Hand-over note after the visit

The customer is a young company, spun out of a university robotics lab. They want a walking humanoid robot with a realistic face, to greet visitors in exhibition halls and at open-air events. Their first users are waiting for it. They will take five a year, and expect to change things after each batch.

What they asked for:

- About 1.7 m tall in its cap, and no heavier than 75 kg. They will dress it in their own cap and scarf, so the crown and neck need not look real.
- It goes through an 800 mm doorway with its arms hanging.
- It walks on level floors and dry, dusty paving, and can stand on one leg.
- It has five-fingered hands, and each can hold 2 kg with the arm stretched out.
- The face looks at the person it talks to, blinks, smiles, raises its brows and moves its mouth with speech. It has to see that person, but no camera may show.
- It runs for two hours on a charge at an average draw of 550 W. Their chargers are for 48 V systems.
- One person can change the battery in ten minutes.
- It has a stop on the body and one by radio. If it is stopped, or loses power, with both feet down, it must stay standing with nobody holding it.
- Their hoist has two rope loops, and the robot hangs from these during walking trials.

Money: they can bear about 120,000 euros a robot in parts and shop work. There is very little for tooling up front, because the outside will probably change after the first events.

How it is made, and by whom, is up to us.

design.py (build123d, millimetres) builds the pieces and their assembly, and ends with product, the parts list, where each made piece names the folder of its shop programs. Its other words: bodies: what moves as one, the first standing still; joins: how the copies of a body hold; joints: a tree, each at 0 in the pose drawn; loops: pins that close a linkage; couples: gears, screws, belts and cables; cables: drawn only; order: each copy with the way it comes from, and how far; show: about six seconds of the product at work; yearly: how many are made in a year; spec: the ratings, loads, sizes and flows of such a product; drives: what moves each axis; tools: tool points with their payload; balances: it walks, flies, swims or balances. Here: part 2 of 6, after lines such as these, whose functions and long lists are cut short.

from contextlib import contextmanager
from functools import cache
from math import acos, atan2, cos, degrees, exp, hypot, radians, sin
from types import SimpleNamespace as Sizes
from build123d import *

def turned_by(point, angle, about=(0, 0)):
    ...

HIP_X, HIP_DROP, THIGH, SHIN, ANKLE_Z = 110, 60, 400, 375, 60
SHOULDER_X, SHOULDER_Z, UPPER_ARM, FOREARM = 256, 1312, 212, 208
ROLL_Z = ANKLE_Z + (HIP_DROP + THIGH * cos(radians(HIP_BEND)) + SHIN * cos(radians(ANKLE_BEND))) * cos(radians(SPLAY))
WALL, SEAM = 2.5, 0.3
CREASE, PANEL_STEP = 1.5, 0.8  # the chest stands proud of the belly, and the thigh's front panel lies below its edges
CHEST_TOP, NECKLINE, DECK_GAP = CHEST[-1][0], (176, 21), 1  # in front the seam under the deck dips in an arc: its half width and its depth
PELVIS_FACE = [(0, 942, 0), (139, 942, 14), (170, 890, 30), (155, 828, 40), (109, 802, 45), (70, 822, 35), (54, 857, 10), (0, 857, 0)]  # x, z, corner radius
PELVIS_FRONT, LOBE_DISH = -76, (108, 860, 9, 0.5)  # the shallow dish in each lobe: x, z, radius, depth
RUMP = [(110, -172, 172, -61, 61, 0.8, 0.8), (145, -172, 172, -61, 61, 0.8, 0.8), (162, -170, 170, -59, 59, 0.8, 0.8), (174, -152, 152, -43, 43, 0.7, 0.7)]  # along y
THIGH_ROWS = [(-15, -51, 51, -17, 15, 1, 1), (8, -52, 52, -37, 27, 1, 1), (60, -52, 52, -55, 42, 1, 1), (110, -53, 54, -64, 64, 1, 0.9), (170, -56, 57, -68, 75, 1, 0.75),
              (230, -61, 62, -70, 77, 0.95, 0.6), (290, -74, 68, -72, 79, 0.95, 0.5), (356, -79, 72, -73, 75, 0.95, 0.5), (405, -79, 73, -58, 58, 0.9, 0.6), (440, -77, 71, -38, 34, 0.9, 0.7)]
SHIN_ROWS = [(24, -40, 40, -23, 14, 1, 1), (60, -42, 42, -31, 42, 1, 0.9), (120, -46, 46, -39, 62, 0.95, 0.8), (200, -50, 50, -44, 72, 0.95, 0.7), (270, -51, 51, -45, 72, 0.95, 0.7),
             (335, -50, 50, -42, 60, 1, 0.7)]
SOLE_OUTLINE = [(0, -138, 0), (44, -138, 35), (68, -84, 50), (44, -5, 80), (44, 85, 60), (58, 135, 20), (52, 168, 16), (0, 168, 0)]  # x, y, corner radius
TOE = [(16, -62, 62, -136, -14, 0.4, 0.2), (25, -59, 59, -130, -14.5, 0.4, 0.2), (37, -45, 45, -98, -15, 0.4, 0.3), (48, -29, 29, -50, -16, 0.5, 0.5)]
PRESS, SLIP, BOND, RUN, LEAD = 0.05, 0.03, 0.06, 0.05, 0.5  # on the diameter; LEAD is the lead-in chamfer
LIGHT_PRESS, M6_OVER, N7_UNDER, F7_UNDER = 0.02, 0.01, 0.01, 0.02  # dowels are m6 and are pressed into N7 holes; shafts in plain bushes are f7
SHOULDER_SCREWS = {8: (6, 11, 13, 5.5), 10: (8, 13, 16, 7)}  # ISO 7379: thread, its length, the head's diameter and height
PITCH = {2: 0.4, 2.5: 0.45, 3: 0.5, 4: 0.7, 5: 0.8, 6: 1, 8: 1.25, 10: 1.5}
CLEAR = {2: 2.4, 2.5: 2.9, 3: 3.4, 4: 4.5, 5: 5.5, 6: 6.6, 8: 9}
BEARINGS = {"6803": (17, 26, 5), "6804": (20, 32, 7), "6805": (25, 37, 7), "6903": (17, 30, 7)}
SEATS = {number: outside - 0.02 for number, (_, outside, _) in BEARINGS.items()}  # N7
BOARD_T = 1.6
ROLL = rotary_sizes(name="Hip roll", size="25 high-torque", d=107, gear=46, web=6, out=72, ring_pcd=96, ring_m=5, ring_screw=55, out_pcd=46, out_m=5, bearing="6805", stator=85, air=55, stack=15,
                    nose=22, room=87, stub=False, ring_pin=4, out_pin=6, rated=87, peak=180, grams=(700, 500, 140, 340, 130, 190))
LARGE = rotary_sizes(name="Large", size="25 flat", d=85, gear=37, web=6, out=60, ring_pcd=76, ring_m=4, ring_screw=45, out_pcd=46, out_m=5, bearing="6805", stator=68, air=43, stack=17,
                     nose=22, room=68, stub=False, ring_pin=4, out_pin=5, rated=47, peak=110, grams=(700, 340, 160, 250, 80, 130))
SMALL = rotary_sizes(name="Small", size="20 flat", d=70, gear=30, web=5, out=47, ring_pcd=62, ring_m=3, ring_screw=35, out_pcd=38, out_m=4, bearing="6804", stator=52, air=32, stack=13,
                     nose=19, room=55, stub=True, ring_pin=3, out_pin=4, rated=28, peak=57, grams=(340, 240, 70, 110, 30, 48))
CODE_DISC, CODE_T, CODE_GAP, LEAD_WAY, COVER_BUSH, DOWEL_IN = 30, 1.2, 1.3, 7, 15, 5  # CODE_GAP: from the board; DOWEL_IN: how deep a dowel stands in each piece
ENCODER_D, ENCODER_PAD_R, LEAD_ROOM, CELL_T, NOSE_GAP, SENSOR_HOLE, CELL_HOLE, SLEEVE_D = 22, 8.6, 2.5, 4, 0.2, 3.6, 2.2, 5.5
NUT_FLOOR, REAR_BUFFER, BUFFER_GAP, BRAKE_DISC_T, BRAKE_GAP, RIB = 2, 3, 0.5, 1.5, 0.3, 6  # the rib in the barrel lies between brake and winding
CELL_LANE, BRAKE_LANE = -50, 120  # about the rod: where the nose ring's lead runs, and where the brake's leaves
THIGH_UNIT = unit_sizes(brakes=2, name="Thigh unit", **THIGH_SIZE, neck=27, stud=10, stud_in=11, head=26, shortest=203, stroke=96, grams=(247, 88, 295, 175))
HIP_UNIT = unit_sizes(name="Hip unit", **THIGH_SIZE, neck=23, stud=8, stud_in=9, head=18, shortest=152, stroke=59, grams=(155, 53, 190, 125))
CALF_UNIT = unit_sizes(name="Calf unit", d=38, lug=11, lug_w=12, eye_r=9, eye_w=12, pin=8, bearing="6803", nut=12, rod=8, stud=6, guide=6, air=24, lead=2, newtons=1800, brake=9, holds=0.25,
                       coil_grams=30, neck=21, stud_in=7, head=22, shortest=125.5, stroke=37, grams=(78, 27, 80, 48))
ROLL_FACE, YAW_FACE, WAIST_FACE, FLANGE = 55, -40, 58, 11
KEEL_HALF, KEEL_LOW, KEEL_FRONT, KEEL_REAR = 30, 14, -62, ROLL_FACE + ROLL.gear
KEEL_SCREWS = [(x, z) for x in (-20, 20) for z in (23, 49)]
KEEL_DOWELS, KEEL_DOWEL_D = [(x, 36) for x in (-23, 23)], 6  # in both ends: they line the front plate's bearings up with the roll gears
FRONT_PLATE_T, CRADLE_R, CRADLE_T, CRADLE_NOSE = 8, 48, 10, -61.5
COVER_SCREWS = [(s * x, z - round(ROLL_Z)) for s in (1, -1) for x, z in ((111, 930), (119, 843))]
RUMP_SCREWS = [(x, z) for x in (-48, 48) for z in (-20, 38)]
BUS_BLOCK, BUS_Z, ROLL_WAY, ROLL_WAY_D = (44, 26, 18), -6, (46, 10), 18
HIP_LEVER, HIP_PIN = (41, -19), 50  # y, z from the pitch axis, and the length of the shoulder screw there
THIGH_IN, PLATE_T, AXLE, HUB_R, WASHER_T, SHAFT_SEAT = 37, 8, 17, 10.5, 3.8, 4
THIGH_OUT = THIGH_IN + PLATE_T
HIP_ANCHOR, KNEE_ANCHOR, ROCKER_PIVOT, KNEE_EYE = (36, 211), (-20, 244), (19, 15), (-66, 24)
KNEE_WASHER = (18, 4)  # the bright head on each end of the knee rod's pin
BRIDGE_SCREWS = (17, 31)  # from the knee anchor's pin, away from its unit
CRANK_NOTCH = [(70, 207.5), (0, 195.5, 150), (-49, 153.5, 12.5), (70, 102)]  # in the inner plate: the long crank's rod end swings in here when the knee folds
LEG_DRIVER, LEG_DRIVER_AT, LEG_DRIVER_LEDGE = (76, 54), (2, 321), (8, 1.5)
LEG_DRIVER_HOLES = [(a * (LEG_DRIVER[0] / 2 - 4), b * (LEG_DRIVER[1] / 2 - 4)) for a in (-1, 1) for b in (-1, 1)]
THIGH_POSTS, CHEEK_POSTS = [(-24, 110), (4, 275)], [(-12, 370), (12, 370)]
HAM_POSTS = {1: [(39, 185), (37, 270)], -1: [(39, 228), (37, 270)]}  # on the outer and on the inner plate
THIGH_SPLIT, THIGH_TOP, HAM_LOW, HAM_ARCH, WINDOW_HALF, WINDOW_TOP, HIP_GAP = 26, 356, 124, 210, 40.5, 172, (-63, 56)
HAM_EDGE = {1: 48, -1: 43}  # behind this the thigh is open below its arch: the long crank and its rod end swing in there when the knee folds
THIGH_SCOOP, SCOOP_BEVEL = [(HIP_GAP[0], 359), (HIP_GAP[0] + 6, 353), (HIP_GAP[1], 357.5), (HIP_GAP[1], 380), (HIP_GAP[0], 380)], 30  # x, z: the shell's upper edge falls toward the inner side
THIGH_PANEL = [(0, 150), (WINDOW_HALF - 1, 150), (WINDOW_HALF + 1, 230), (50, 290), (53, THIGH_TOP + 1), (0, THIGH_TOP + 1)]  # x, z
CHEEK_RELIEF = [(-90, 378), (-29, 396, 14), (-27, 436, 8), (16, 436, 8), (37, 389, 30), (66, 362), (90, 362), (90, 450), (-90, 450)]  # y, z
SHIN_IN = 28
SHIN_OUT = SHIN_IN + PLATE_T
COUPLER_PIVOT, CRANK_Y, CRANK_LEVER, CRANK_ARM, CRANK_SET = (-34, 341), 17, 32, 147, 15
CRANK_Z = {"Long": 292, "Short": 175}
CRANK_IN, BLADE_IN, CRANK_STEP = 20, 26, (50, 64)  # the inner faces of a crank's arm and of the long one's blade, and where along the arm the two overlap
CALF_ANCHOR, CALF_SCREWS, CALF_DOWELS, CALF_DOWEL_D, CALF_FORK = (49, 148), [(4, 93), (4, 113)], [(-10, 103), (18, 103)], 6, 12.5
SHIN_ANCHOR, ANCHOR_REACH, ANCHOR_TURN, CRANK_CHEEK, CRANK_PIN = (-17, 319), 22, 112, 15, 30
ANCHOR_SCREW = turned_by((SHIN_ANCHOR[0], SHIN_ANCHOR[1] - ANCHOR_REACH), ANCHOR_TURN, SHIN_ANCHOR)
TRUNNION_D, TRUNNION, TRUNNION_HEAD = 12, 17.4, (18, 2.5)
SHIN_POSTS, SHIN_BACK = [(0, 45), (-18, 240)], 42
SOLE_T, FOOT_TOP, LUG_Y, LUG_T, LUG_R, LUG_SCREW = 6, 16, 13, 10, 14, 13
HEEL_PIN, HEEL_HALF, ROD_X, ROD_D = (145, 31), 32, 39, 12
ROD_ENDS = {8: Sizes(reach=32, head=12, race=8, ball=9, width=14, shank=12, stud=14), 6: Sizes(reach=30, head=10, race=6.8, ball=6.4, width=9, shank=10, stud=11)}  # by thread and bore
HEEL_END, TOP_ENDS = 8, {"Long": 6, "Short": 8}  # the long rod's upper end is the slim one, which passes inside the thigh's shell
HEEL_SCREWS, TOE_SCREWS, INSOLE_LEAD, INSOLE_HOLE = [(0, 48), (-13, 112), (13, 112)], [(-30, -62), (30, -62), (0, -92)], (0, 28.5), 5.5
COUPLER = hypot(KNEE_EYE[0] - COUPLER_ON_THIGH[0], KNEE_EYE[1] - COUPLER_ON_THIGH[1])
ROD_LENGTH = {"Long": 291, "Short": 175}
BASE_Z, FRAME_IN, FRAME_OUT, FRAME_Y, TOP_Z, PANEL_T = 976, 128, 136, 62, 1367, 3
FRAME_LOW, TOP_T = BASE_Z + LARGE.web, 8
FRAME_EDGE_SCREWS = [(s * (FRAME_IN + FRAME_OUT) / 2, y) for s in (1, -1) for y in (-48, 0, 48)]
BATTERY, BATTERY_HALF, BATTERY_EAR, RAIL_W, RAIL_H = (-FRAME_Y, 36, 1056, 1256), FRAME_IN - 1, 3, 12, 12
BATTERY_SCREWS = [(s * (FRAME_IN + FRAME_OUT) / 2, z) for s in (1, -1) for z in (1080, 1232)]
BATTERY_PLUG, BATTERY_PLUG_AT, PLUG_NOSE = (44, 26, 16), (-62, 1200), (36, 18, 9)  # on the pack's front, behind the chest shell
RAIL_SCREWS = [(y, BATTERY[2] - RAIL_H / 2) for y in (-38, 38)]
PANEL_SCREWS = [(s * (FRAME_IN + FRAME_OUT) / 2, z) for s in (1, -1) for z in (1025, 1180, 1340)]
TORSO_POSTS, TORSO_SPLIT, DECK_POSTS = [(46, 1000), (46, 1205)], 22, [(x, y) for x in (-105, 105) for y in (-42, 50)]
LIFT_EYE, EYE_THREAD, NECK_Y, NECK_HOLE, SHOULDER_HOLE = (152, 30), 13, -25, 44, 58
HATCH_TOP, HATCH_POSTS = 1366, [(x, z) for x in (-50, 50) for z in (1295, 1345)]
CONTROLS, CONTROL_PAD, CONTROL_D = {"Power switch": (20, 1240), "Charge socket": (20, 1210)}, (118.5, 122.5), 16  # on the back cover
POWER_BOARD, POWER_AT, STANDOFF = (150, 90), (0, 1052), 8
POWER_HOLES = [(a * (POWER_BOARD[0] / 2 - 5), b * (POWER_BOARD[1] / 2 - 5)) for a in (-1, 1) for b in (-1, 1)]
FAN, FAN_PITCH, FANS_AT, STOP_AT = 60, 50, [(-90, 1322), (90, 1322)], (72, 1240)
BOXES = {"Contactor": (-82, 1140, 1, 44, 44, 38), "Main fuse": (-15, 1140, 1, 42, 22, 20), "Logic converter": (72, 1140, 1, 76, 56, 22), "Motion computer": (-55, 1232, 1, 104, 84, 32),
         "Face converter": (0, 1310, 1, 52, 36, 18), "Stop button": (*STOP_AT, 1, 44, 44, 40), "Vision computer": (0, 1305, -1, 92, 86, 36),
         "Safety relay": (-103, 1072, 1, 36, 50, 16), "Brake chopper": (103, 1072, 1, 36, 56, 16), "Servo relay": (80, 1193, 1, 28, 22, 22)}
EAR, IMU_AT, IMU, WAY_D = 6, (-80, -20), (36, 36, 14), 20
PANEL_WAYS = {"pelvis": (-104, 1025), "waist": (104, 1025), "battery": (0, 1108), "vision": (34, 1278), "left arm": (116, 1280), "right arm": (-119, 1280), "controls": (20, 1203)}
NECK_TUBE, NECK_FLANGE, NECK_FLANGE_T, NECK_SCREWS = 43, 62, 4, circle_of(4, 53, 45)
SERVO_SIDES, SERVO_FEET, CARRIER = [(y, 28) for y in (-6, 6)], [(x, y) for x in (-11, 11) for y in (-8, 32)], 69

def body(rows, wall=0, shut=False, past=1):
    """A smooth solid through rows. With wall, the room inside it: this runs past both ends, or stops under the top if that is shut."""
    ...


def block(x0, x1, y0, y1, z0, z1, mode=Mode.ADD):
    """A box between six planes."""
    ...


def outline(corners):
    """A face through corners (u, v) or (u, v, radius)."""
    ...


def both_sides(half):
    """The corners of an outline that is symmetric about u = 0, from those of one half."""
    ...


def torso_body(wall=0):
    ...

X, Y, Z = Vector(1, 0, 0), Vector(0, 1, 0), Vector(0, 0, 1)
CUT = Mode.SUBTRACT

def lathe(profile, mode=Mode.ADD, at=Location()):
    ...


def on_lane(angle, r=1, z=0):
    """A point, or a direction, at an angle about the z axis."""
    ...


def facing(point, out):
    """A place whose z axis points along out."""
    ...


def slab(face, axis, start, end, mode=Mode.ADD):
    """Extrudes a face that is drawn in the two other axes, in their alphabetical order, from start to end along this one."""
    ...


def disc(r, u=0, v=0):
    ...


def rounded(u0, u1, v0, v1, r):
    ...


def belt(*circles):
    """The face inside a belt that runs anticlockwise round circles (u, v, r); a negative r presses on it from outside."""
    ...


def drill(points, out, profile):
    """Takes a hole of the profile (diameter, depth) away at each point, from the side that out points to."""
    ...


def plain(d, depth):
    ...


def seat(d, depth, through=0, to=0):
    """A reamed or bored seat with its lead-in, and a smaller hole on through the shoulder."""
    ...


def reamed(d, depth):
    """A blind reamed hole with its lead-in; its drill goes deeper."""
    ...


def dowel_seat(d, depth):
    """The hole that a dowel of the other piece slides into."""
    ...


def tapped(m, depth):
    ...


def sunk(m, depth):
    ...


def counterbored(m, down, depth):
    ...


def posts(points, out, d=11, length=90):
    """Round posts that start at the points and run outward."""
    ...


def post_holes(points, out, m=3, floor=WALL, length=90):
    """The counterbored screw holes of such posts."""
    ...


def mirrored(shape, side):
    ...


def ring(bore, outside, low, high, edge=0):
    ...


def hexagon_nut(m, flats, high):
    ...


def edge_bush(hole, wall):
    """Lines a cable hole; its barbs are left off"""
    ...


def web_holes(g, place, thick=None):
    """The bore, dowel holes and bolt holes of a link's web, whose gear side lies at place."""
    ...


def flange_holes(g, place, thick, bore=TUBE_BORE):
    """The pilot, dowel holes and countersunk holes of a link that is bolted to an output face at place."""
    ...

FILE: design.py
# ================================================================ Linear unit
def barrel(u):
    (low, high), r, bore = u.barrel, u.thread / 2, u.stator / 2
    with BuildPart() as part:
        lathe([(r, low), (u.d / 2, low, 0.3), (u.d / 2, high, 0.3), (r, high), (r, high - 9), (r + 0.15, high - 9), (r + 0.15, high - 12), (bore, high - 12), (bore, u.winding[0]),
               (bore - 1, u.winding[0]), (bore - 1, u.rib), (bore, u.rib), (bore, low + 12), (r + 0.15, low + 12), (r + 0.15, low + 9), (r, low + 9)])
        drill([(0, u.d / 2, u.motor_lead)], Y, plain(SLEEVE_D, 5))
        drill([on_lane(BRAKE_LANE, u.d / 2, u.brake_lead)], on_lane(BRAKE_LANE), plain(CELL_HOLE, 5))
    return part.part


def tail_blank(u):
    """The tail cap as it leaves the lathe."""
    (_, outside, width), r, neck = BEARINGS[u.bearing], u.thread / 2, u.barrel[0]
    top, lug, low = u.rear + width, round(hypot(u.pin + 1, u.lug_w / 2)), u.rear - CELL_T
    bore = (outside + SLIP) / 2
    with BuildPart() as part:
        lathe([(0, -u.pin - 1), (lug, -u.pin - 1, 3), (lug, u.lug), (u.d / 2, u.lug, 2), (u.d / 2, neck), (r - 0.8, neck), (r - 0.8, neck + 2), (r, neck + 2), (r, neck + 8, 0.7), (u.stator / 2 - 0.5, neck + 8),
               (u.stator / 2 - 0.5, top, LEAD), (bore, top, LEAD), (bore, low), (ENCODER_D / 2 + 0.1, low), (ENCODER_D / 2 + 0.1, u.ledge), (ENCODER_D / 2 - 1, u.ledge),
               (ENCODER_D / 2 - 1, u.ledge - LEAD_ROOM), (0, u.ledge - LEAD_ROOM)])
    return part.part


def tail(u):
    with BuildPart() as part:
        add(tail_blank(u))
        for s in (1, -1):
            block(s * u.lug_w / 2, s * u.d, -u.d, u.d, -u.d, u.lug, CUT)
        drill([(u.lug_w / 2, 0, 0)], X, seat(u.pin + 2, u.lug_w))
        drill([(0, u.d / 2, u.sensor_lead)], Y, plain(SENSOR_HOLE, u.d / 2 - 6))
        drill([on_lane(CELL_LANE, u.d / 2, u.cell_lead)], on_lane(CELL_LANE), plain(CELL_HOLE, u.d / 2 - 6))  # the nose ring's lead comes in under its pads
    return part.part


def nose(u):
    """Is screwed in with a hook spanner until both force rings read a tenth of the unit's peak force, and locked there."""
    outside, r, end, crown = BEARINGS[u.bearing][1], u.thread / 2, u.front, u.crown
    bore = (outside + SLIP) / 2
    with BuildPart() as part:
        lathe([(bore, end - 8, LEAD), (r, end - 8, 0.7), (r, end - 2), (r - 0.8, end - 2), (r - 0.8, end + NOSE_GAP), (u.d / 2, end + NOSE_GAP), (u.d / 2, crown + 5, 1.5), (u.rod / 2 + 5, crown + 7),
               (u.rod / 2 + 5, u.tip, LEAD), (u.rod / 2 + 3, u.tip, 0.3), (u.rod / 2 + 3, u.tip - 3), (u.rod / 2 + 1, u.tip - 3), (u.rod / 2 + 1, crown + 1), (outside / 2 - 1.5, crown + 1),
               (outside / 2 - 1.5, crown), (bore, crown)])
        for s in (1, -1):
            drill([(s * u.d / 2, 0, crown + 2)], X * s, [(2.6, 0), (2.6, 2.5), (0, 3.3)])
        drill([on_lane(CELL_LANE, u.d / 2, end + CELL_T / 2)], on_lane(CELL_LANE), plain(CELL_HOLE, u.d / 2 - bore + 1))  # the force ring's lead
    return part.part


def roller_nut(u):
    """The long nut of an inverted roller screw, with the encoder's magnet in its closed end."""
    bore, _, width = BEARINGS[u.bearing]
    with BuildPart() as part:
        lathe([(0, u.rear - 3.5), (3, u.rear - 3.5), (3, u.rear), (bore / 2, u.rear, LEAD), (bore / 2, u.rear + width), (bore / 2 + 1, u.rear + width), (bore / 2 + 1, u.front - width),
               (bore / 2, u.front - width), (bore / 2, u.front, LEAD), (u.nut / 2, u.front), (u.nut / 2, u.rear + NUT_FLOOR), (0, u.rear + NUT_FLOOR)])
    return part.part


def roller_screw(u):
    """Its screw with the rollers, which is also the rod; z = 0 is the middle of the rod's eye."""
    start = u.seat - u.shortest
    with BuildPart() as part:
        lathe([(0, start), ((u.nut - RUN) / 2, start, LEAD), ((u.nut - RUN) / 2, start + u.head, LEAD), (u.rod / 2, start + u.head), (u.rod / 2, -u.neck), (u.stud / 2, -u.neck),
               (u.stud / 2, u.stud_in - u.neck, LEAD), (0, u.stud_in - u.neck)])
    return part.part


def winding(u):
    return ring(u.air, u.stator - BOND, *u.winding, LEAD)


def magnet_sleeve(u):
    return ring(BEARINGS[u.bearing][0] + 2 + BOND, u.air - 1, u.winding[0] + 2, u.winding[1] - 2)


def force_ring(u):
    return ring(BEARINGS[u.bearing][1] - 4, BEARINGS[u.bearing][1] - 0.1, 0, CELL_T)


def buffer(u):
    """The rollers' cage runs against its steel face when the rod is right out."""
    return ring(u.rod + 0.5, BEARINGS[u.bearing][1] - 8, u.front + BUFFER_GAP, u.crown + 1)


def rear_buffer(u):
    """Lies on the nut's floor, with room to bulge; the screw's end runs against its steel face when the rod is right in."""
    return ring(0, u.rod + 2, u.rear + NUT_FLOOR, u.seat)


def unit_brake_disc(u):
    return ring(BEARINGS[u.bearing][0] + 2 + BOND, u.stator - 4, u.disc, u.disc + BRAKE_DISC_T)


def unit_brake_coil(u):
    return ring(BEARINGS[u.bearing][0] + 3, u.stator - BOND, u.coil, u.coil_end, LEAD)


def wiper(u):
    return ring(u.rod, u.rod + 6, u.tip - 3, u.tip)


def rod_eye(u):
    half = u.stud / 2 + 3.5
    with BuildPart() as part:
        slab(belt((0, 0, u.eye_r), (-half - 6, -hypot(u.eye_r, 3), -5.9), (2 - half, 2 - u.neck, 2), (half - 2, 2 - u.neck, 2), (half + 6, -hypot(u.eye_r, 3), -5.9)), "x", -u.eye_w / 2, u.eye_w / 2)
        drill([(u.eye_w / 2, 0, 0)], X, seat(u.pin + 2, u.eye_w))
        drill([(0, 0, -u.neck)], -Z, tapped(u.stud, u.stud_in + 1.5 * PITCH[u.stud]))
    return part.part


def make_encoder_board():
    with BuildPart() as part:
        Cylinder(ENCODER_D / 2, BOARD_T, align=(Align.CENTER, Align.CENTER, Align.MIN))
    return part.part


# ================================================================ Pelvis and hips
ROLL_DRIVE = [Pos(s * HIP_X, ROLL_FACE, 0) * Rot(90, 0, 0) * Rot(0, 0, 90 - 90 * s) for s in (1, -1)]
YAW_DRIVE = Pos(0, 0, YAW_FACE) * Rot(180, 0, 0)
WAIST_DRIVE = Pos(0, 0, WAIST_FACE) * Rot(180, 0, 0)


def make_pelvis_keel():
    with BuildPart() as part:
        block(-KEEL_HALF, KEEL_HALF, KEEL_FRONT, KEEL_REAR, KEEL_LOW, WAIST_FACE)
        slab(rounded(-26.5, 26.5, -40, KEEL_REAR - 22, 9), "z", KEEL_LOW, WAIST_FACE - FLANGE, CUT)
        flange_holes(LARGE, WAIST_DRIVE, FLANGE)
        for y, out in ((KEEL_FRONT, -Y), (KEEL_REAR, Y)):
            drill([(x, y, z) for x, z in KEEL_SCREWS], out, tapped(6, 14))
            drill([(x, y, z) for x, z in KEEL_DOWELS], out, reamed(KEEL_DOWEL_D - N7_UNDER, DOWEL_IN))
    return part.part


def make_pelvis_rear_plate():
    with BuildPart() as part:
        slab(belt((HIP_X, 0, ROLL.d / 2 + 1), (40, 48, 10), (-40, 48, 10), (-HIP_X, 0, ROLL.d / 2 + 1), (-48, -50, -20), (48, -50, -20)), "y", KEEL_REAR, KEEL_REAR + ROLL.web)
        for place in ROLL_DRIVE:
            web_holes(ROLL, place * Pos(0, 0, -ROLL.gear))
        drill([(x, KEEL_REAR + ROLL.web, z) for x, z in KEEL_SCREWS], Y, plain(CLEAR[6], ROLL.web))
        drill([(x, KEEL_REAR, z) for x, z in KEEL_DOWELS], -Y, seat(KEEL_DOWEL_D + SLIP, ROLL.web))
        drill([(x, KEEL_REAR + ROLL.web, z) for x, z in RUMP_SCREWS], Y, plain(3, ROLL.web))
        drill([(s * ROLL_WAY[0], KEEL_REAR + ROLL.web, ROLL_WAY[1]) for s in (1, -1)], Y, plain(ROLL_WAY_D, ROLL.web))  # cables to the roll drives
        drill([(u, KEEL_REAR + ROLL.web, BUS_Z) for u, _ in ears(BUS_BLOCK[0])], Y, plain(3, ROLL.web))
    return part.part


def make_pelvis_front_plate():
    front = KEEL_FRONT - FRONT_PLATE_T
    with BuildPart() as part:
        slab(outline(both_sides([(0, 56), (124, 56, 10), (146, 5, 25), (132, -48, 14), (100, -48, 20), (62, -4, 25), (0, -4)])), "y", front, KEEL_FRONT)
        for s in (1, -1):
            slab(rounded(*sorted((s * 36, s * 84)), 9, 43, 9), "y", front, KEEL_FRONT, CUT)
        drill([(s * HIP_X, KEEL_FRONT, 0) for s in (1, -1)], Y, seat(SEATS["6903"], 7, 26, FRONT_PLATE_T))
        drill([(x, front, z) for x, z in KEEL_SCREWS], -Y, sunk(6, FRONT_PLATE_T))
        drill([(x, KEEL_FRONT, z) for x, z in KEEL_DOWELS], Y, seat(KEEL_DOWEL_D + SLIP, FRONT_PLATE_T))
        drill([(x, front, z) for x, z in COVER_SCREWS], -Y, plain(3, FRONT_PLATE_T))
    return part.part


def make_hip_cradle():
    """Rolls between the pelvis plates and is the web of the yaw drive."""
    with BuildPart() as part:
        slab(outline([(-29, ROLL_FACE), (-CRADLE_R, 24, 30), (-CRADLE_R, -24, 30), (-13, -51, 9), (-13, CRADLE_NOSE + 0.5), (13, CRADLE_NOSE + 0.5), (13, -51, 9), (CRADLE_R, -24, 30), (CRADLE_R, 24, 30), (29, ROLL_FACE)]), "z", -CRADLE_T / 2, CRADLE_T / 2)
        block(-29, 29, ROLL_FACE - FLANGE, ROLL_FACE, -30, 30)
        block(-13, 13, CRADLE_NOSE + 0.5, -44, -13, 13)
        for s in (1, -1):
            slab(disc(LARGE.d / 2 + 0.5), "z", s * LARGE.web / 2, s * CRADLE_T, CUT)
        web_holes(LARGE, YAW_DRIVE * Pos(0, 0, -LARGE.gear))
        flange_holes(ROLL, Pos(-HIP_X, 0, 0) * ROLL_DRIVE[0], FLANGE, 0)
        drill([(0, CRADLE_NOSE + 0.5, 0)], -Y, seat(14, 13))
    return part.part


def make_cradle_pivot():
    with BuildPart() as part:
        lathe([(0, -11), ((14 + PRESS) / 2, -11, LEAD), ((14 + PRESS) / 2, 0), (10.5, 0), (10.5, 1), (8.505, 1), (8.505, 8, LEAD), (0, 8)])
    return part.part


def make_hip_yoke():
    """Hangs on the yaw drive; z = 0 is the pitch axis, and the lever behind it takes the hip unit's rod."""
    top, half = HIP_DROP + YAW_FACE, THIGH_IN - 1
    with BuildPart() as part:
        slab(outline([(-31, top), (-31, top - FLANGE, 4), (-10, -17, 14), (20, -17, 20), (HIP_LEVER[0] + 2, -36, 11), (HIP_LEVER[0] + 19, -17, 11), (31, top)]), "x", -half, half)
        slab(disc(HUB_R), "x", SLIP - THIGH_IN, THIGH_IN - SLIP)
        slab(rounded(-27, 27, -45, 30, 8.5), "z", -40, top - FLANGE, CUT)
        slab(rounded(-14.5, 14.5, 20, 80, 0), "z", -40, top - FLANGE, CUT)
        slab(rounded(-9, 9, -16, 9, 8.5), "z", top - FLANGE, top - 5, CUT)  # the cable passes before the axle
        flange_holes(LARGE, Pos(0, 0, HIP_DROP) * YAW_DRIVE, FLANGE)
        drill([(THIGH_IN - SLIP, 0, 0)], X, seat(AXLE, 2 * THIGH_IN))
        m, _, head, high = SHOULDER_SCREWS[THIGH_UNIT.pin]
        drill([(half, *HIP_LEVER)], X, [*plain(head + 1, high), *[(d, high + z) for d, z in seat(THIGH_UNIT.pin, HIP_PIN, m, 2 * half - high)]])
    return part.part


def make_leg_axle():
    """Hip and knee: it slides through, and its two screws clamp the bearings' inner rings against the yoke, or against shin plates and spacer."""
    end, r = THIGH_IN + BEARINGS["6903"][2] - 0.3, (AXLE - 0.01) / 2
    with BuildPart() as part:
        lathe([(0, -end), (r, -end, LEAD), (r, end, LEAD), (0, end)])
        for s in (1, -1):
            drill([(0, 0, s * end)], Z * s, tapped(6, 15))
    return part.part


def make_axle_washer():
    with BuildPart() as part:
        lathe([(0, 0), (HUB_R, 0), (HUB_R, WASHER_T, LEAD), (0, WASHER_T)])
        drill([(0, 0, WASHER_T)], Z, sunk(6, WASHER_T))
    return part.part


def make_knee_spacer():
    return ring(AXLE + 0.2, 2 * HUB_R, -SHIN_IN, SHIN_IN, 0.3)


def tie_shaft(d, inner):
    """An f7 shaft for plain bushes. Its ends stand in blind seats of the two plates, which it spaces and ties."""
    end, r = inner + SHAFT_SEAT, (d - F7_UNDER) / 2
    with BuildPart() as part:
        lathe([(0, -end), (r, -end, LEAD), (r, end, LEAD), (0, end)])
        for s in (1, -1):
            drill([(0, 0, s * end)], Z * s, tapped(5, 13))
    return part.part


def anchor_pin(d, inner):
    """An f7 pin that lies captive between blind seats of the two plates."""
    return ring(0, d - F7_UNDER, 0.2 - inner - SHAFT_SEAT, inner + SHAFT_SEAT - 0.2, LEAD)


def make_bus_block():
    return eared_box(*BUS_BLOCK)


def make_pelvis_cover():
    face = [(x, z - round(ROLL_Z), r) for x, z, r in both_sides(PELVIS_FACE)]
    rim, plate = KEEL_FRONT - 4, KEEL_FRONT - FRONT_PLATE_T
    with BuildPart() as part:
        slab(outline(face), "y", PELVIS_FRONT, rim)
        chamfer(part.edges().group_by(Axis.Y)[0], 3)
        slab(Face(outline(face).outer_wire().offset_2d(-3)), "y", PELVIS_FRONT + 3, rim, CUT)
        for x in (-150, -80, -40, 0, 40, 80, 150):  # ribs
            slab(outline(face) & rounded(x - 1, x + 1, -150, 150, 0), "y", PELVIS_FRONT + 3, plate - 1)
        for z in (-35, 0):
            slab(outline(face) & rounded(-200, 200, z - 1, z + 1, 0), "y", PELVIS_FRONT + 3, plate - 1)
        x, z, r, deep = LOBE_DISH
        drill([(s * x, PELVIS_FRONT, z - round(ROLL_Z)) for s in (1, -1)], -Y, [(2 * r, 0), (2 * r - 4 * deep, deep)])
        add(posts([(x, plate, z) for x, z in COVER_SCREWS], -Y, length=4))
        post_holes([(x, plate, z) for x, z in COVER_SCREWS], -Y)
    return part.part


def make_rump_cover():
    feet = [(x, KEEL_REAR + ROLL.web, z) for x, z in RUMP_SCREWS]
    with BuildPart() as part:
        add(Rot(-90, 0, 0) * body(RUMP))
        add((Rot(-90, 0, 0) * body(RUMP, WALL, shut=True)).cut(*posts(feet, Y, 12)), mode=CUT)
        add(posts(feet, Y, 12, 5))
        post_holes(feet, Y)
        for x in range(-28, 29, 14):  # vents
            slab(rounded(x - 2.5, x + 2.5, -26, 22, 2.4), "y", 160, 180, CUT)
    return part.part


# ================================================================ Thigh and knee
def bridge_screws():
    return [(HIP_ANCHOR[0] - ANCHOR_REACH, HIP_ANCHOR[1])] + [(KNEE_ANCHOR[0], KNEE_ANCHOR[1] + d) for d in BRIDGE_SCREWS]


def leg_driver_pocket():
    """The room under a leg driver, for its parts and its plugs' pins; the rim round it is the board's heat sink."""
    (w, h), (end, edge) = LEG_DRIVER, LEG_DRIVER_LEDGE
    return rounded(end - w / 2, w / 2 - end, edge - h / 2, h / 2 - edge, 5) + rounded(1 - w / 2, w / 2 - 1, end + 0.5 - h / 2, h / 2 - end - 0.5, 4.5)


def thigh_plate(side, outer=True):
    """The outer plate is a closed frame. The inner one is open behind for the long crank, and has a broad front rail instead."""
    y, z = LEG_DRIVER_AT
    top = [(*HIP_ANCHOR, 12), (36, 270, 12), (34, 344, 9), (0, THIGH, 21), (-30, 344, 9 if outer else 6.5)]
    with BuildPart() as part:
        if outer:
            slab(belt((0, 0, 21), (*ROCKER_PIVOT, 10), (36, 118, 11), *top, (-28, 110, 12)), "x", THIGH_IN, THIGH_OUT)
            slab(outline([(-14, 55, 8), (20, 55, 8), (25, 120, 8), (25, 196, 8), (-27, 196, 8), (-26, 135, 8), (-10, 115, 10)]), "x", THIGH_IN, THIGH_OUT, CUT)
        else:
            face = (belt((0, 0, 21), (*ROCKER_PIVOT, 10), *top, (-47, 185, 14), (-43, 136, 14)) - outline(CRANK_NOTCH)).face()
            slab(face.fillet_2d(6, [face.vertices().sort_by_distance((*lip, 0))[0] for lip in ((48, 200), (40, 115))]), "x", THIGH_IN, THIGH_OUT)
            slab(outline([(-11, 48, 8), (21, 48, 8), (26, 108, 8), (-13, 125, 8)]), "x", THIGH_IN, THIGH_OUT, CUT)
        slab(rounded(-4, 24, 228, 260, 8), "x", THIGH_IN, THIGH_OUT, CUT)
        slab(Pos(LEG_DRIVER_AT) * leg_driver_pocket(), "x", THIGH_OUT - 4, THIGH_OUT, CUT)
        drill([(THIGH_IN, 0, 0), (THIGH_IN, 0, THIGH)], -X, seat(SEATS["6903"], 7, 26, PLATE_T))
        drill([(THIGH_IN, *p) for p in (HIP_ANCHOR, KNEE_ANCHOR, ROCKER_PIVOT)], -X, seat(THIGH_UNIT.pin, SHAFT_SEAT))
        drill([(THIGH_OUT, *p) for p in bridge_screws() + [ROCKER_PIVOT]], X, sunk(5, PLATE_T))
        drill([(THIGH_OUT, *p) for p in THIGH_POSTS + HAM_POSTS[1 if outer else -1] + CHEEK_POSTS + [(y + u, z + v) for u, v in LEG_DRIVER_HOLES]], X, plain(3, PLATE_T))
    return mirrored(part.part, side)


def make_thigh_bridge():
    """Ties the thigh plates together and holds the tail of the knee's unit, whose pin is its origin."""
    slot = THIGH_UNIT.lug_w / 2 + 0.2
    with BuildPart() as part:
        slab(belt((0, 0, 10), (-6, -34, 4), (6, -34, 4)), "x", -THIGH_IN, THIGH_IN)
        slab(rounded(-slot, slot, -17, 30, 4.5), "y", -12, 12, CUT)
        drill([(THIGH_IN, 0, 0)], X, seat(THIGH_UNIT.pin, 2 * THIGH_IN))
        for s in (1, -1):
            drill([(s * THIGH_IN, 0, -d) for d in BRIDGE_SCREWS], X * s, tapped(5, 14))
    return part.part


def knee_rocker(side):
    """Hooks over the knee axle from its pivot on the thigh to the rod's pin."""
    with BuildPart() as part:
        slab(belt((*ROCKER_PIVOT, 10), (14, 38, 11), (-8, 46, 14), (*KNEE_EYE, 12), (-4.7, 25, -15.3)), "x", SHIN_IN, SHIN_OUT)
        slab(disc(8, *ROCKER_PIVOT), "x", SHIN_OUT, THIGH_IN - 0.2)
        drill([(SHIN_IN, *ROCKER_PIVOT)], -X, seat(THIGH_UNIT.pin + 2, PLATE_T + 1))
        drill([(SHIN_IN, *KNEE_EYE)], -X, seat(THIGH_UNIT.pin, SHAFT_SEAT))
        drill([(SHIN_OUT, *KNEE_EYE)], X, plain(CLEAR[5], PLATE_T))
    return mirrored(part.part, side)


def make_knee_washer():
    d, thick = KNEE_WASHER
    with BuildPart() as part:
        lathe([(0, 0), (d / 2, 0), (d / 2, thick, 1.5), (0, thick)])
        drill([(0, 0, thick)], Z, sunk(5, thick))
    return part.part


def make_knee_coupler():
    """From the rod's pin, its origin, down to the shin."""
    half, slot = SHIN_IN - 0.3, THIGH_UNIT.eye_w / 2 + 0.2
    with BuildPart() as part:
        slab(belt((0, 0, 11), (-27, -COUPLER / 2, -20), (0, -COUPLER, 10), (27, -COUPLER / 2, -20)), "x", -half, half)
        slab(rounded(-slot, slot, -19, 30, 4.5), "y", -12, 12, CUT)
        drill([(half, 0, 0), (half, 0, -COUPLER)], X, seat(THIGH_UNIT.pin + 2, 2 * half))
    return part.part


def make_leg_driver():
    with BuildPart() as part:
        slab(rounded(-LEG_DRIVER[0] / 2, LEG_DRIVER[0] / 2, -LEG_DRIVER[1] / 2, LEG_DRIVER[1] / 2, 0), "z", 0, BOARD_T)
        drill([(*p, BOARD_T) for p in LEG_DRIVER_HOLES], Z, plain(3.2, BOARD_T))
    return part.part


@cache
def thigh_skin():
    """The whole hollow skin of the left thigh with its screw posts; shell, back and cheeks are cut from it."""
    feet = {s: [(s * THIGH_OUT, *p) for p in THIGH_POSTS + HAM_POSTS[s] + CHEEK_POSTS] for s in (1, -1)}
    with BuildPart() as part:
        add(body(THIGH_ROWS))
        add(body(THIGH_ROWS, WALL, shut=True).cut(*posts(feet[1], X), *posts(feet[-1], -X)), mode=CUT)
        for s in feet:
            post_holes(feet[s], X * s)
    return part.part


def thigh_shell(side):
    """Ends below the hip, so that it fits the printer"""
    rear = THIGH_OUT + WASHER_T - 0.5  # its open back passes over the knee axle's washers
    with BuildPart() as part:
        add(thigh_skin())
        block(-90, 90, -90, 95, -30, THIGH_TOP, Mode.INTERSECT)
        block(0, 90, THIGH_SPLIT, 95, HAM_LOW, THIGH_TOP, CUT)
        slab(outline([(HAM_EDGE[-1], 0), (95, 0), (95, THIGH_TOP), (THIGH_SPLIT, THIGH_TOP), (THIGH_SPLIT, HAM_ARCH), (HAM_EDGE[-1], HAM_ARCH, 6)]), "x", -90, 0, CUT)  # on the inner side it reaches back to the opening
        slab(outline([(-WINDOW_HALF, -30), (WINDOW_HALF, -30), (WINDOW_HALF, WINDOW_TOP - 12, 2), (0, WINDOW_TOP + 6, 70), (-WINDOW_HALF, WINDOW_TOP - 12, 2)]), "y", -90, 0, CUT)
        block(-rear, rear, -1, 95, -30, HAM_LOW - 30, CUT)
        block(-rear, rear, 15, 95, HAM_LOW - 31, HAM_LOW + 1, CUT)
        block(-THIGH_OUT - 1, THIGH_OUT + 1, -60, 0, -30, 45, CUT)
        extrude(Plane.XZ.offset(75) * outline(THIGH_SCOOP), amount=16, dir=(0, *turned_by((1, 0), -SCOOP_BEVEL)), mode=CUT)
        with BuildPart(mode=CUT):
            slab(outline(both_sides(THIGH_PANEL)), "y", -90, -40)
            add(body(THIGH_ROWS, PANEL_STEP), mode=CUT)
    return mirrored(part.part, side)


def thigh_back(side):
    with BuildPart() as part:
        add(thigh_skin())
        block(-90, 90, THIGH_SPLIT + SEAM, 95, HAM_LOW + SEAM, THIGH_TOP, Mode.INTERSECT)
        slab(rounded(HAM_EDGE[1], 110, 100, HAM_ARCH + SEAM, 6), "x", 0, 90, CUT)
        block(-90, 0, 0, 95, HAM_LOW, HAM_ARCH + SEAM, CUT)
    return mirrored(part.part, side)


def hip_cheek(side, outer):
    with BuildPart() as part:
        add(thigh_skin())
        block(*((THIGH_OUT, 90) if outer else (-90, -THIGH_OUT)), -90, 95, THIGH_TOP + SEAM, 450, Mode.INTERSECT)
        for y0, y1, z0 in ((-95, -20, 340), (20, 100, 340), (-21, 21, 380)):
            block(*HIP_GAP, y0, y1, z0, 460, CUT)
        slab(outline(CHEEK_RELIEF), "x", -90, 90, CUT)  # clears the pelvis cover and the roll drive when the leg turns
    return mirrored(part.part, side)


# ================================================================ Shin and ankle
def shin_plate(side):
    """The notch behind the knee takes the rockers' pivot when the knee folds."""
    shafts = [(CRANK_Y, z) for z in CRANK_Z.values()]
    with BuildPart() as part:
        slab(belt((0, 0, LUG_R), (17, 103, 12), (*shafts[1], 15), (*shafts[0], 15), (7, 328, 9), (8, 350.5, -12.5), (0, SHIN, 13), (*COUPLER_PIVOT, 11), (-46, 305, -14), (-18, 150, 13)), "x", SHIN_IN, SHIN_OUT)
        slab(disc(HUB_R, 0, SHIN), "x", SHIN_OUT, THIGH_IN)
        for window in (rounded(-16, 16, 126, 156, 8), rounded(-9, 19, 196, 272, 8)):
            slab(window, "x", SHIN_IN, SHIN_OUT, CUT)
        drill([(THIGH_IN, 0, SHIN)], X, seat(AXLE, PLATE_T + 1))
        drill([(SHIN_IN, 0, 0)], -X, seat(TRUNNION_D + 2, PLATE_T))
        for points, d in (([COUPLER_PIVOT], THIGH_UNIT.pin), ([SHIN_ANCHOR], CALF_UNIT.pin), (shafts, 12)):
            drill([(SHIN_IN, *p) for p in points], -X, seat(d, SHAFT_SEAT))
        drill([(SHIN_IN, *p) for p in CALF_DOWELS], -X, dowel_seat(CALF_DOWEL_D, PLATE_T))
        drill([(SHIN_OUT, *p) for p in shafts + CALF_SCREWS + [COUPLER_PIVOT, ANCHOR_SCREW]], X, sunk(5, PLATE_T))
        drill([(SHIN_OUT, *p) for p in SHIN_POSTS], X, plain(3, PLATE_T))
    return mirrored(part.part, side)


def make_calf_bridge():
    """Ties the shin plates together, dowelled to both; its fork reaches up, inside the short crank, to the tail of the rear unit."""
    slot, (low, high), (front, rear) = CALF_UNIT.lug_w / 2 + 0.2, CALF_SCREWS, CALF_DOWELS
    with BuildPart() as part:
        slab(belt((*front, 7), (*low, 7), (*rear, 7), (*high, 7)), "x", -SHIN_IN, SHIN_IN)
        slab(belt((*high, 7), (*rear, 7), (*CALF_ANCHOR, 8)), "x", -CALF_FORK, CALF_FORK)
        slab(rounded(-slot, slot, CALF_ANCHOR[1] - 15, 180, 4.5), "y", 0, 70, CUT)
        drill([(CALF_FORK, *CALF_ANCHOR)], X, seat(CALF_UNIT.pin, 2 * CALF_FORK))
        for s in (1, -1):
            drill([(s * SHIN_IN, *p) for p in CALF_SCREWS], X * s, tapped(5, 14))
            drill([(s * SHIN_IN, *p) for p in CALF_DOWELS], X * s, reamed(CALF_DOWEL_D - N7_UNDER, DOWEL_IN))
    return part.part

def anchor_bridge(u, half):
    """Holds a unit's pin, its origin, on both sides of the unit's tail. The pin's ends stand in the plates, and a screw in each keeps it from turning."""
    slot = u.lug_w / 2 + 0.2
    with BuildPart() as part:
        slab(belt((0, 0, u.pin / 2 + 5), (0, -ANCHOR_REACH, 7)), "x", -half, half)
        slab(rounded(-slot, slot, -12 - u.pin / 2, 30, 4.5), "y", -12, 12, CUT)
        drill([(half, 0, 0)], X, seat(u.pin, 2 * half))
        for s in (1, -1):
            drill([(s * half, 0, -ANCHOR_REACH)], X * s, tapped(5, 14))
    return part.part


def make_anchor_bridge():
    return anchor_bridge(CALF_UNIT, SHIN_IN)


def make_hip_bridge():
    return anchor_bridge(HIP_UNIT, THIGH_IN)


def crank(side, kind):
    """Its lever lies along y, behind the shaft on the long rod's crank and before it on the short rod's; its arm lies beside the unit.
    The long rod's arm steps outward, so that it passes the knee's unit when the knee folds."""
    lever, half, slot = CRANK_LEVER * (1 if kind == "Long" else -1), SHIN_IN - 0.3, CALF_UNIT.eye_w / 2 + 0.2
    along, m = lambda reach: turned_by((reach, 0), -CRANK_SET), TOP_ENDS[kind]
    tip, face = along(CRANK_ARM), ROD_X - ROD_ENDS[m].width / 2
    with BuildPart() as part:
        slab(disc(11), "x", -half, half)
        slab(belt((0, 0, 11), (lever, 0, 8)), "x", -CRANK_CHEEK, half)
        if kind == "Long":
            slab(belt((0, 0, 11), (*along(CRANK_STEP[1]), 11), (lever, 0, 8)), "x", CRANK_IN, half)
            slab(belt((*along(CRANK_STEP[0]), 11), (*tip, 9)), "x", BLADE_IN, face - 1.5)
        else:
            slab(belt((0, 0, 11), (lever, 0, 8), (*tip, 11)), "x", CRANK_IN, half)
            slab(disc(11, *tip), "x", half, face - 1.5)
        slab(disc(m / 2 + 1.5, *tip), "x", half, face)
        slab(rounded(-slot, slot, *sorted((lever * 0.36, lever * 2)), 4.5), "z", -15, 15, CUT)
        drill([(half, 0, 0)], X, seat(14, 2 * half))
        drill([(-CRANK_CHEEK, lever, 0)], -X, seat(CALF_UNIT.pin, CRANK_PIN, SHOULDER_SCREWS[CALF_UNIT.pin][0], face + CRANK_CHEEK))
        drill([(face, *tip)], X, plain(m, face - CRANK_IN))
    return mirrored(part.part, -side if kind == "Long" else side)


def make_crank_shaft():
    return tie_shaft(12, SHIN_IN)


def make_coupler_shaft():
    return tie_shaft(THIGH_UNIT.pin, SHIN_IN)


def make_rocker_shaft():
    return tie_shaft(THIGH_UNIT.pin, THIGH_IN)


def make_thigh_anchor_pin():
    return anchor_pin(THIGH_UNIT.pin, THIGH_IN)


def make_shin_anchor_pin():
    return anchor_pin(CALF_UNIT.pin, SHIN_IN)


def rod_studs(kind):
    """For both ends of a heel rod: the thread, where its shoulder lies, and which way it points."""
    return [(HEEL_END, ROD_ENDS[HEEL_END].reach, -1), (TOP_ENDS[kind], ROD_LENGTH[kind] - ROD_ENDS[TOP_ENDS[kind]].reach, 1)]


def heel_rod(kind):
    low, high = ([(0, z + out * ROD_ENDS[m].stud), (m / 2, z + out * ROD_ENDS[m].stud, 0.1 * m), (m / 2, z + out * 2 * PITCH[m]), (m / 2 - 0.72 * PITCH[m], z + out * 2 * PITCH[m]),
                  (m / 2 - 0.72 * PITCH[m], z), (ROD_D / 2, z, LEAD)] for m, z, out in rod_studs(kind))
    with BuildPart() as part:
        lathe(low + high[::-1])
    return part.part


def rod_end(m):
    """The ball's middle is the origin, and the shank points to +z."""
    e = ROD_ENDS[m]
    with BuildPart() as part:
        slab(disc(e.head), "x", -e.race / 2, e.race / 2)
        lathe([(0, e.head - 2.5), (e.race / 2 - 0.2, e.head - 2.5), (e.race / 2 - 0.2, e.head), (e.shank / 2, e.head + 3), (e.shank / 2, e.reach), (0, e.reach)])
        Sphere(e.ball + RUN, mode=CUT)
        drill([(0, 0, e.reach)], Z, plain(m, e.stud + 2))
    return part.part


def rod_end_ball(m):
    e = ROD_ENDS[m]
    with BuildPart() as part:
        Sphere(e.ball)
        block(-e.head, e.head, -e.head, e.head, -e.width / 2, e.width / 2, Mode.INTERSECT)
        Cylinder(m / 2, e.width, mode=CUT)
    return part.part


def trunnion_ends():
    """Where the head of each of the cross's four trunnions lies, which way it looks, and its screw's length."""
    return [(way * s * (reach + 0.2), way * s, length) for way, reach, length in ((X, SHIN_OUT, 30), (Y, LUG_Y + LUG_T, 25)) for s in (1, -1)]


def make_ankle_cross():
    half, deep = SHIN_IN - 0.2, LUG_Y - 0.2
    pitch_seat, roll_seat = TRUNNION - PLATE_T - 0.4, TRUNNION - LUG_T - 0.4
    with BuildPart() as part:
        slab(rounded(-half, half, -10, 10, 0), "y", -deep, deep)
        for s in (1, -1):
            drill([(0, s * deep, 0)], Y * s, seat(TRUNNION_D, roll_seat, 5, deep + 1))
            drill([(s * half, 0, 0)], X * s, [*seat(TRUNNION_D, pitch_seat), *[(d, pitch_seat + z) for d, z in tapped(5, 11.5)]])
    return part.part


def make_ankle_trunnion():
    """A headed f7 journal: one screw holds it in the cross, and without that it draws out by its head."""
    r, (head, high) = (TRUNNION_D - F7_UNDER) / 2, TRUNNION_HEAD
    with BuildPart() as part:
        lathe([(0, -TRUNNION), (r, -TRUNNION, LEAD), (r, 0), (head / 2, 0), (head / 2, high, LEAD), (0, high)])
        drill([(0, 0, high)], Z, sunk(5, TRUNNION + high))
    return part.part


def make_shin_shell():
    feet = {s: [(s * SHIN_OUT, *p) for p in SHIN_POSTS] for s in (1, -1)}
    with BuildPart() as part:
        add(body(SHIN_ROWS))
        add(body(SHIN_ROWS, WALL).cut(*posts(feet[1], X), *posts(feet[-1], -X)), mode=CUT)
        slab(outline([(-60, 20), (6, 20), (SHIN_BACK - 14, 60, 40), (SHIN_BACK, 150, 200), (SHIN_BACK, 280, 50), (-18, 337), (-60, 337)]), "x", -60, 60, Mode.INTERSECT)
        block(-SHIN_OUT - 0.5, SHIN_OUT + 0.5, 0, 80, 0, 340, CUT)
        for s in (1, -1):  # the knuckles over the coupler's pin
            lathe([(0, SHIN_IN + 0.5), (14.5, SHIN_IN + 0.5), (14.5, 49, 4), (0, 49)], at=facing((0, *COUPLER_PIVOT), X * s))
        slab(belt((*COUPLER_PIVOT, 11.6), (-26, 304, 8), (20, 320, 10), (0, SHIN, 16)), "x", -SHIN_OUT - 0.5, SHIN_OUT + 0.5, CUT)
        block(-SHIN_IN - 0.6, SHIN_IN + 0.6, -60, 0, 328, 360, CUT)
        slab(rounded(-17, 17, 0, 31, 6), "y", -40, 0, CUT)
        for s in feet:
            post_holes(feet[s], X * s)
    return part.part


# ================================================================ Foot
def make_sole():
    with BuildPart() as part:
        slab(outline(both_sides(SOLE_OUTLINE)), "z", 0, SOLE_T - 1)
    return part.part


def make_force_insole():
    with BuildPart() as part:
        slab(outline(both_sides(SOLE_OUTLINE)), "z", SOLE_T - 1, SOLE_T)
    return part.part


def lug_screws():
    return [(x, y * (LUG_Y + LUG_T / 2)) for x in (-LUG_SCREW, LUG_SCREW) for y in (-1, 1)]


def make_foot_plate():
    thick = FOOT_TOP - SOLE_T
    with BuildPart() as part:
        slab(outline(both_sides(SOLE_OUTLINE)), "z", SOLE_T, FOOT_TOP)
        drill([(*p, SOLE_T) for p in lug_screws() + HEEL_SCREWS], -Z, sunk(5, thick))
        drill([(*p, SOLE_T) for p in TOE_SCREWS], -Z, counterbored(3, 4, thick))
        drill([(*INSOLE_LEAD, FOOT_TOP)], Z, plain(INSOLE_HOLE, thick))  # the insole's lead
    return part.part


def make_ankle_lug():
    """Its origin is the roll axis."""
    low = FOOT_TOP - ANKLE_Z
    with BuildPart() as part:
        slab(belt((0, 0, LUG_R), (-21, low + 1, 1), (21, low + 1, 1)), "y", -LUG_T / 2, LUG_T / 2)
        drill([(0, -LUG_T / 2, 0)], -Y, seat(TRUNNION_D + 2, LUG_T))
        drill([(x, 0, low) for x in (-LUG_SCREW, LUG_SCREW)], -Z, tapped(5, 12))
    return part.part


def make_heel_block():
    (y, z), half = HEEL_PIN, 25
    with BuildPart() as part:
        slab(outline([(34, FOOT_TOP), (160, FOOT_TOP), (157, 43, 11), (34, 40, 14)]), "x", -half, half)
        slab(disc(9, 80, 28), "x", -half - 2, half + 2)
        slab(disc(9, y, z), "x", 3 - HEEL_HALF, HEEL_HALF - 3)
        slab(disc(5.5, y, z), "x", -HEEL_HALF, HEEL_HALF)
        drill([(half + 2, 80, 28)], X, plain(10, 2 * half + 4))
        for s in (1, -1):
            drill([(s * HEEL_HALF, y, z)], X * s, tapped(8, 14))
        drill([(*p, FOOT_TOP) for p in HEEL_SCREWS], -Z, tapped(5, 12))
    return part.part


def make_toe_cap():
    feet = [(*p, FOOT_TOP) for p in TOE_SCREWS]
    with BuildPart() as part:
        add(body(TOE))
        add(body(TOE, WALL, shut=True).cut(*posts(feet, Z, 8)), mode=CUT)
        slab(rounded(-23, 23, -LUG_Y - LUG_T - 0.4, 10, 0), "z", 0, 60, CUT)
        drill(feet, -Z, plain(2.3, 8))
    return part.part


# ================================================================ Torso
WAIST_WEB = Pos(0, 0, BASE_Z) * Rot(180, 0, 0)
BATTERY_SOCKET = facing((BATTERY_PLUG_AT[0], BATTERY[0], BATTERY_PLUG_AT[1]), -Y)
PITCH_DRIVE = Pos(FRAME_OUT + SMALL.gear, 0, SHOULDER_Z) * Rot(0, 90, 0)


def ears(width):
    return [(s * (width / 2 + EAR / 2 + 1), 0) for s in (1, -1)]


def on_panel(x, z, face):
    """The place of something that lies on the panel: its x along the robot's, its z away from the panel."""
    return facing((x, FRAME_Y + PANEL_T * (face > 0), z), Y * face)


def fan_holes():
    return [(s * FAN_PITCH / 2, s * FAN_PITCH / 2) for s in (1, -1)]


def make_torso_base():
    with BuildPart() as part:
        slab(rounded(-FRAME_OUT, FRAME_OUT, -FRAME_Y, FRAME_Y, 4), "z", BASE_Z, FRAME_LOW)
        web_holes(LARGE, WAIST_WEB)
        slab(rounded(58, 112, -40, 40, 12), "z", BASE_Z, FRAME_LOW, CUT)
        drill([(*p, BASE_Z) for p in FRAME_EDGE_SCREWS], -Z, sunk(4, LARGE.web))
        drill([(IMU_AT[0] + u, IMU_AT[1], FRAME_LOW) for u, _ in ears(IMU[0])], Z, plain(3, LARGE.web))
    return part.part


def make_torso_side():
    """The left one as drawn, and the right one turned round; it is the web of the shoulder's pitch drive."""
    with BuildPart() as part:
        block(FRAME_IN, FRAME_OUT, -FRAME_Y, FRAME_Y, FRAME_LOW, TOP_Z)
        for half, low, high in ((30, 1000, 1038), (40, 1070, 1186), (30, 1204, 1262)):
            slab(rounded(-half, half, low, high, 12), "x", FRAME_IN, FRAME_OUT, CUT)
        slab(disc(SMALL.d / 2 + 0.5, 0, SHOULDER_Z), "x", FRAME_IN, FRAME_OUT - SMALL.web, CUT)
        web_holes(SMALL, PITCH_DRIVE * Pos(0, 0, -SMALL.gear))
        drill([(FRAME_OUT, *p) for p in RAIL_SCREWS], X, sunk(5, 8))
        drill([(FRAME_OUT, s * y, z) for y, z in TORSO_POSTS for s in (1, -1)], X, plain(3, 8))
        for z, out in ((FRAME_LOW, -Z), (TOP_Z, Z)):
            drill([(x, y, z) for x, y in FRAME_EDGE_SCREWS if x > 0], out, tapped(4, 11.5))
        for s in (1, -1):
            drill([(x, s * FRAME_Y, z) for x, z in PANEL_SCREWS + BATTERY_SCREWS if x > 0], Y * s, tapped(4, 10.5))
    return part.part


def make_battery_rail():
    """The battery slides in on two of these; both ends have a lead-in, so that one piece serves both sides."""
    top, end = BATTERY[2], FRAME_Y - 4
    with BuildPart() as part:
        slab(outline(both_sides([(0, top), (end - 8, top), (end, top - 3), (end, top - RAIL_H), (0, top - RAIL_H)])), "x", FRAME_IN - RAIL_W, FRAME_IN)
        drill([(FRAME_IN, *p) for p in RAIL_SCREWS], X, plain(5, RAIL_W))
    return part.part


def make_torso_top():
    top = TOP_Z + TOP_T
    with BuildPart() as part:
        slab(outline(both_sides([(0, -FRAME_Y - 4), (140, -FRAME_Y - 4, 4), (140, 0, 10), (165, 14, 10), (165, 46, 10), (140, FRAME_Y, 4), (0, FRAME_Y)])), "z", TOP_Z, top)
        for s in (1, -1):
            slab(rounded(*sorted((s * 36, s * 90)), -42, 42, 12), "z", TOP_Z, top, CUT)
        drill([(*p, top) for p in FRAME_EDGE_SCREWS], Z, sunk(4, TOP_T))
        add(posts(eyes := [(s * LIFT_EYE[0], LIFT_EYE[1], top) for s in (1, -1)], -Z, 20, EYE_THREAD))
        drill(eyes, Z, plain(8, EYE_THREAD))
        drill([(*p, top) for p in DECK_POSTS], Z, plain(3, TOP_T))
        drill([(0, NECK_Y, top)], Z, plain(22, TOP_T))
        drill([(x, NECK_Y + y, top) for x, y in SERVO_FEET], Z, plain(CLEAR[2.5], TOP_T))
        drill([(x, NECK_Y + y, top) for x, y in NECK_SCREWS], Z, plain(4, TOP_T))
        drill([(0, 32, top)], Z, plain(20, TOP_T))  # cables to the head
    return part.part


def panel_taps():
    points = [(x + u, z) for x, z, _, width, _, _ in BOXES.values() for u, _ in ears(width)] + [(POWER_AT[0] + u, POWER_AT[1] + v) for u, v in POWER_HOLES]
    return points + HATCH_POSTS + [(x + u, z - v) for x, z in FANS_AT for u, v in fan_holes()]


def make_electronics_panel():
    rear = FRAME_Y + PANEL_T
    with BuildPart() as part:
        slab(rounded(-FRAME_OUT - 2, FRAME_OUT + 2, 1000, 1362, 3), "y", FRAME_Y, rear)
        slab(rounded(-18, 18, 1350, 1380, 5), "y", FRAME_Y, rear, CUT)  # cables to the head
        for s, (_, z) in ((s, post) for s in (1, -1) for post in TORSO_POSTS):  # the back cover's posts slide past
            slab(rounded(*sorted((s * (FRAME_OUT - 3), s * 150)), z - 12, z + 12, 3), "y", FRAME_Y, rear, CUT)
        for points, d in ((PANEL_SCREWS, CLEAR[4]), (panel_taps(), 3), (FANS_AT, FAN - 6), (PANEL_WAYS.values(), WAY_D)):
            drill([(x, rear, z) for x, z in points], Y, plain(d, PANEL_T))
    return part.part


def make_edge_bush():
    return edge_bush(WAY_D, PANEL_T)


def control(head):
    """Switch or socket for a panel hole; z = 0 is the panel's outer face."""
    r = CONTROL_D / 2
    with BuildPart() as part:
        lathe([(0, -20), (r - 2, -20), (r - 2, -10), (r, -10, LEAD), (r, 0), (r + 1.5, 0), (r + 1.5, 1.5, LEAD), *head])
    return part.part


def make_power_switch():
    return control([(6, 1.5), (6, 2.5, 0.3), (0, 2.5)])


def make_charge_socket():
    return control([(7.5, 1.5), (7.5, 6, 0.3), (6.3, 6), (6.3, -2), (0, -2)])


def make_panel_nut():
    return hexagon_nut(CONTROL_D, 19, 3)


def plug_nose(play=0):
    """One corner is cut off, so that the plug goes in one way only."""
    u, v = (size / 2 + play for size in PLUG_NOSE[:2])
    return outline([(-u, -v, 2), (u, -v, 2), (u, v - 6), (u - 6, v), (-u, v, 2)])


def make_battery_plug():
    with BuildPart() as part:
        add(eared_box(*BATTERY_PLUG))
        slab(plug_nose(), "z", 0, -PLUG_NOSE[2])
    return part.part


def make_battery():
    front, rear, low, high = BATTERY
    with BuildPart() as part:
        slab(outline([(-BATTERY_HALF, front), (BATTERY_HALF, front), (BATTERY_HALF, rear, 6), (-BATTERY_HALF, rear, 6)]), "z", low, high)
        for z in {z for _, z in BATTERY_SCREWS}:  # its ears
            slab(rounded(-FRAME_OUT - 2, FRAME_OUT + 2, z - 10, z + 10, 3), "y", front - BATTERY_EAR, front)
        slab(Pos(BATTERY_PLUG_AT) * plug_nose(0.2), "y", front, front + PLUG_NOSE[2] + 0.5, CUT)  # its socket
        drill([(BATTERY_SOCKET * Pos(p)).position for p in ears(BATTERY_PLUG[0])], -Y, plain(3, 7))
        drill([(x, front - BATTERY_EAR, z) for x, z in BATTERY_SCREWS], -Y, plain(CLEAR[4], BATTERY_EAR))
    return part.part


def eared_box(width, height, depth, fins=0):
    with BuildPart() as part:
        slab(rounded(-width / 2, width / 2, -height / 2, height / 2, 3), "z", 0, depth)
        slab(rounded(-width / 2 - EAR - 2, width / 2 + EAR + 2, -6, 6, 3), "z", 0, 3)
        drill([(*p, 3) for p in ears(width)], Z, plain(CLEAR[3], 3))
        for k in range(fins):
            x = (k - (fins - 1) / 2) * (width - 16) / (fins - 1)
            block(x - 2, x + 2, -height, height, depth - 6, depth, CUT)
    return part.part


def make_stop_button():
    depth = BOXES["Stop button"][5]
    with BuildPart() as part:
        add(eared_box(*BOXES["Stop button"][3:]))
        lathe([(0, depth), (11, depth), (11, depth + 22), (20, depth + 22), (20, depth + 33, 5), (0, depth + 33)])
    return part.part


def make_inertial_sensor():
    return eared_box(*IMU)


def make_fan():
    with BuildPart() as part:
        slab(rounded(-FAN / 2, FAN / 2, -FAN / 2, FAN / 2, 5), "z", 0, 15)
        lathe([(13, 0), (28, 0), (28, 15), (13, 15)], CUT)
        with PolarLocations(20, 7):
            with Locations(Pos(0, 0, 7.5) * Rot(35, 0, 0)):
                Box(17.5, 13, 1.2)
        drill([(*p, 15) for p in fan_holes()], Z, plain(CLEAR[3], 15))
    return part.part


def make_standoff():
    with BuildPart() as part:
        with BuildSketch():
            RegularPolygon(2.75, 6, major_radius=False)
        extrude(amount=STANDOFF)
        lathe([(0, -5), (1.5, -5), (1.5, 0), (0, 0)])
        drill([(0, 0, STANDOFF)], Z, plain(3, 6))
    return part.part


def make_power_board():
    with BuildPart() as part:
        block(-POWER_BOARD[0] / 2, POWER_BOARD[0] / 2, -POWER_BOARD[1] / 2, POWER_BOARD[1] / 2, 0, BOARD_T)
        drill([(*p, BOARD_T) for p in POWER_HOLES], Z, plain(3.2, BOARD_T))
    return part.part


def make_lifting_eye():
    with BuildPart() as part:
        lathe([(0, -EYE_THREAD), (4, -EYE_THREAD, 0.8), (4, 0), (10, 0), (10, 19), (6, 24), (0, 24)])
        with Locations(Pos(0, 0, 36) * Rot(90, 0, 0)):
            Torus(14, 4)
    return part.part


@cache
def torso_skin():
    feet = {s: [(s * FRAME_OUT, k * y, z) for y, z in TORSO_POSTS for k in (1, -1)] for s in (1, -1)}
    with BuildPart() as part:
        add(torso_body())
        add(torso_body(WALL).cut(*posts(feet[1], X), *posts(feet[-1], -X)), mode=CUT)
        for s in feet:
            post_holes(feet[s], X * s)
    return part.part


def under_seam(rise=0):
    """What lies below the seam between chest and deck, seen from the front."""
    (half, dip), z = NECKLINE, CHEST_TOP + rise
    return Face(Wire([Edge.make_three_point_arc((-half, z), (0, z - dip), (half, z)), *Wire.make_polygon([(half, z), (200, z), (200, 900), (-200, 900), (-200, z), (-half, z)], close=False).edges()]))


def make_chest_shell():
    with BuildPart() as part:
        add(torso_skin())
        slab(rounded(-NECKLINE[0], NECKLINE[0], 1200, 1300, 0) - under_seam(), "y", -120, -38, CUT)
        block(-200, 200, -120, TORSO_SPLIT, 900, 1300, Mode.INTERSECT)
        block(-175, 175, -38, TORSO_SPLIT + 1, SHOULDER_Z - 38, 1300, CUT)
    return part.part


def make_back_cover():
    with BuildPart() as part:
        add(torso_skin())
        block(-200, 200, TORSO_SPLIT + SEAM, 140, 900, 1300, Mode.INTERSECT)
        slab(disc(21, *STOP_AT), "y", 100, 140, CUT)
        slab(belt(*[(*p, 13) for p in CONTROLS.values()]), "y", *CONTROL_PAD)
        drill([(x, CONTROL_PAD[1], z) for x, z in CONTROLS.values()], Y, plain(CONTROL_D + 0.3, 5))
        for z in range(975, 1036, 12):  # air inlet
            slab(rounded(-70, 70, z - 2.5, z + 2.5, 2.4), "y", 90, 140, CUT)
    return part.part
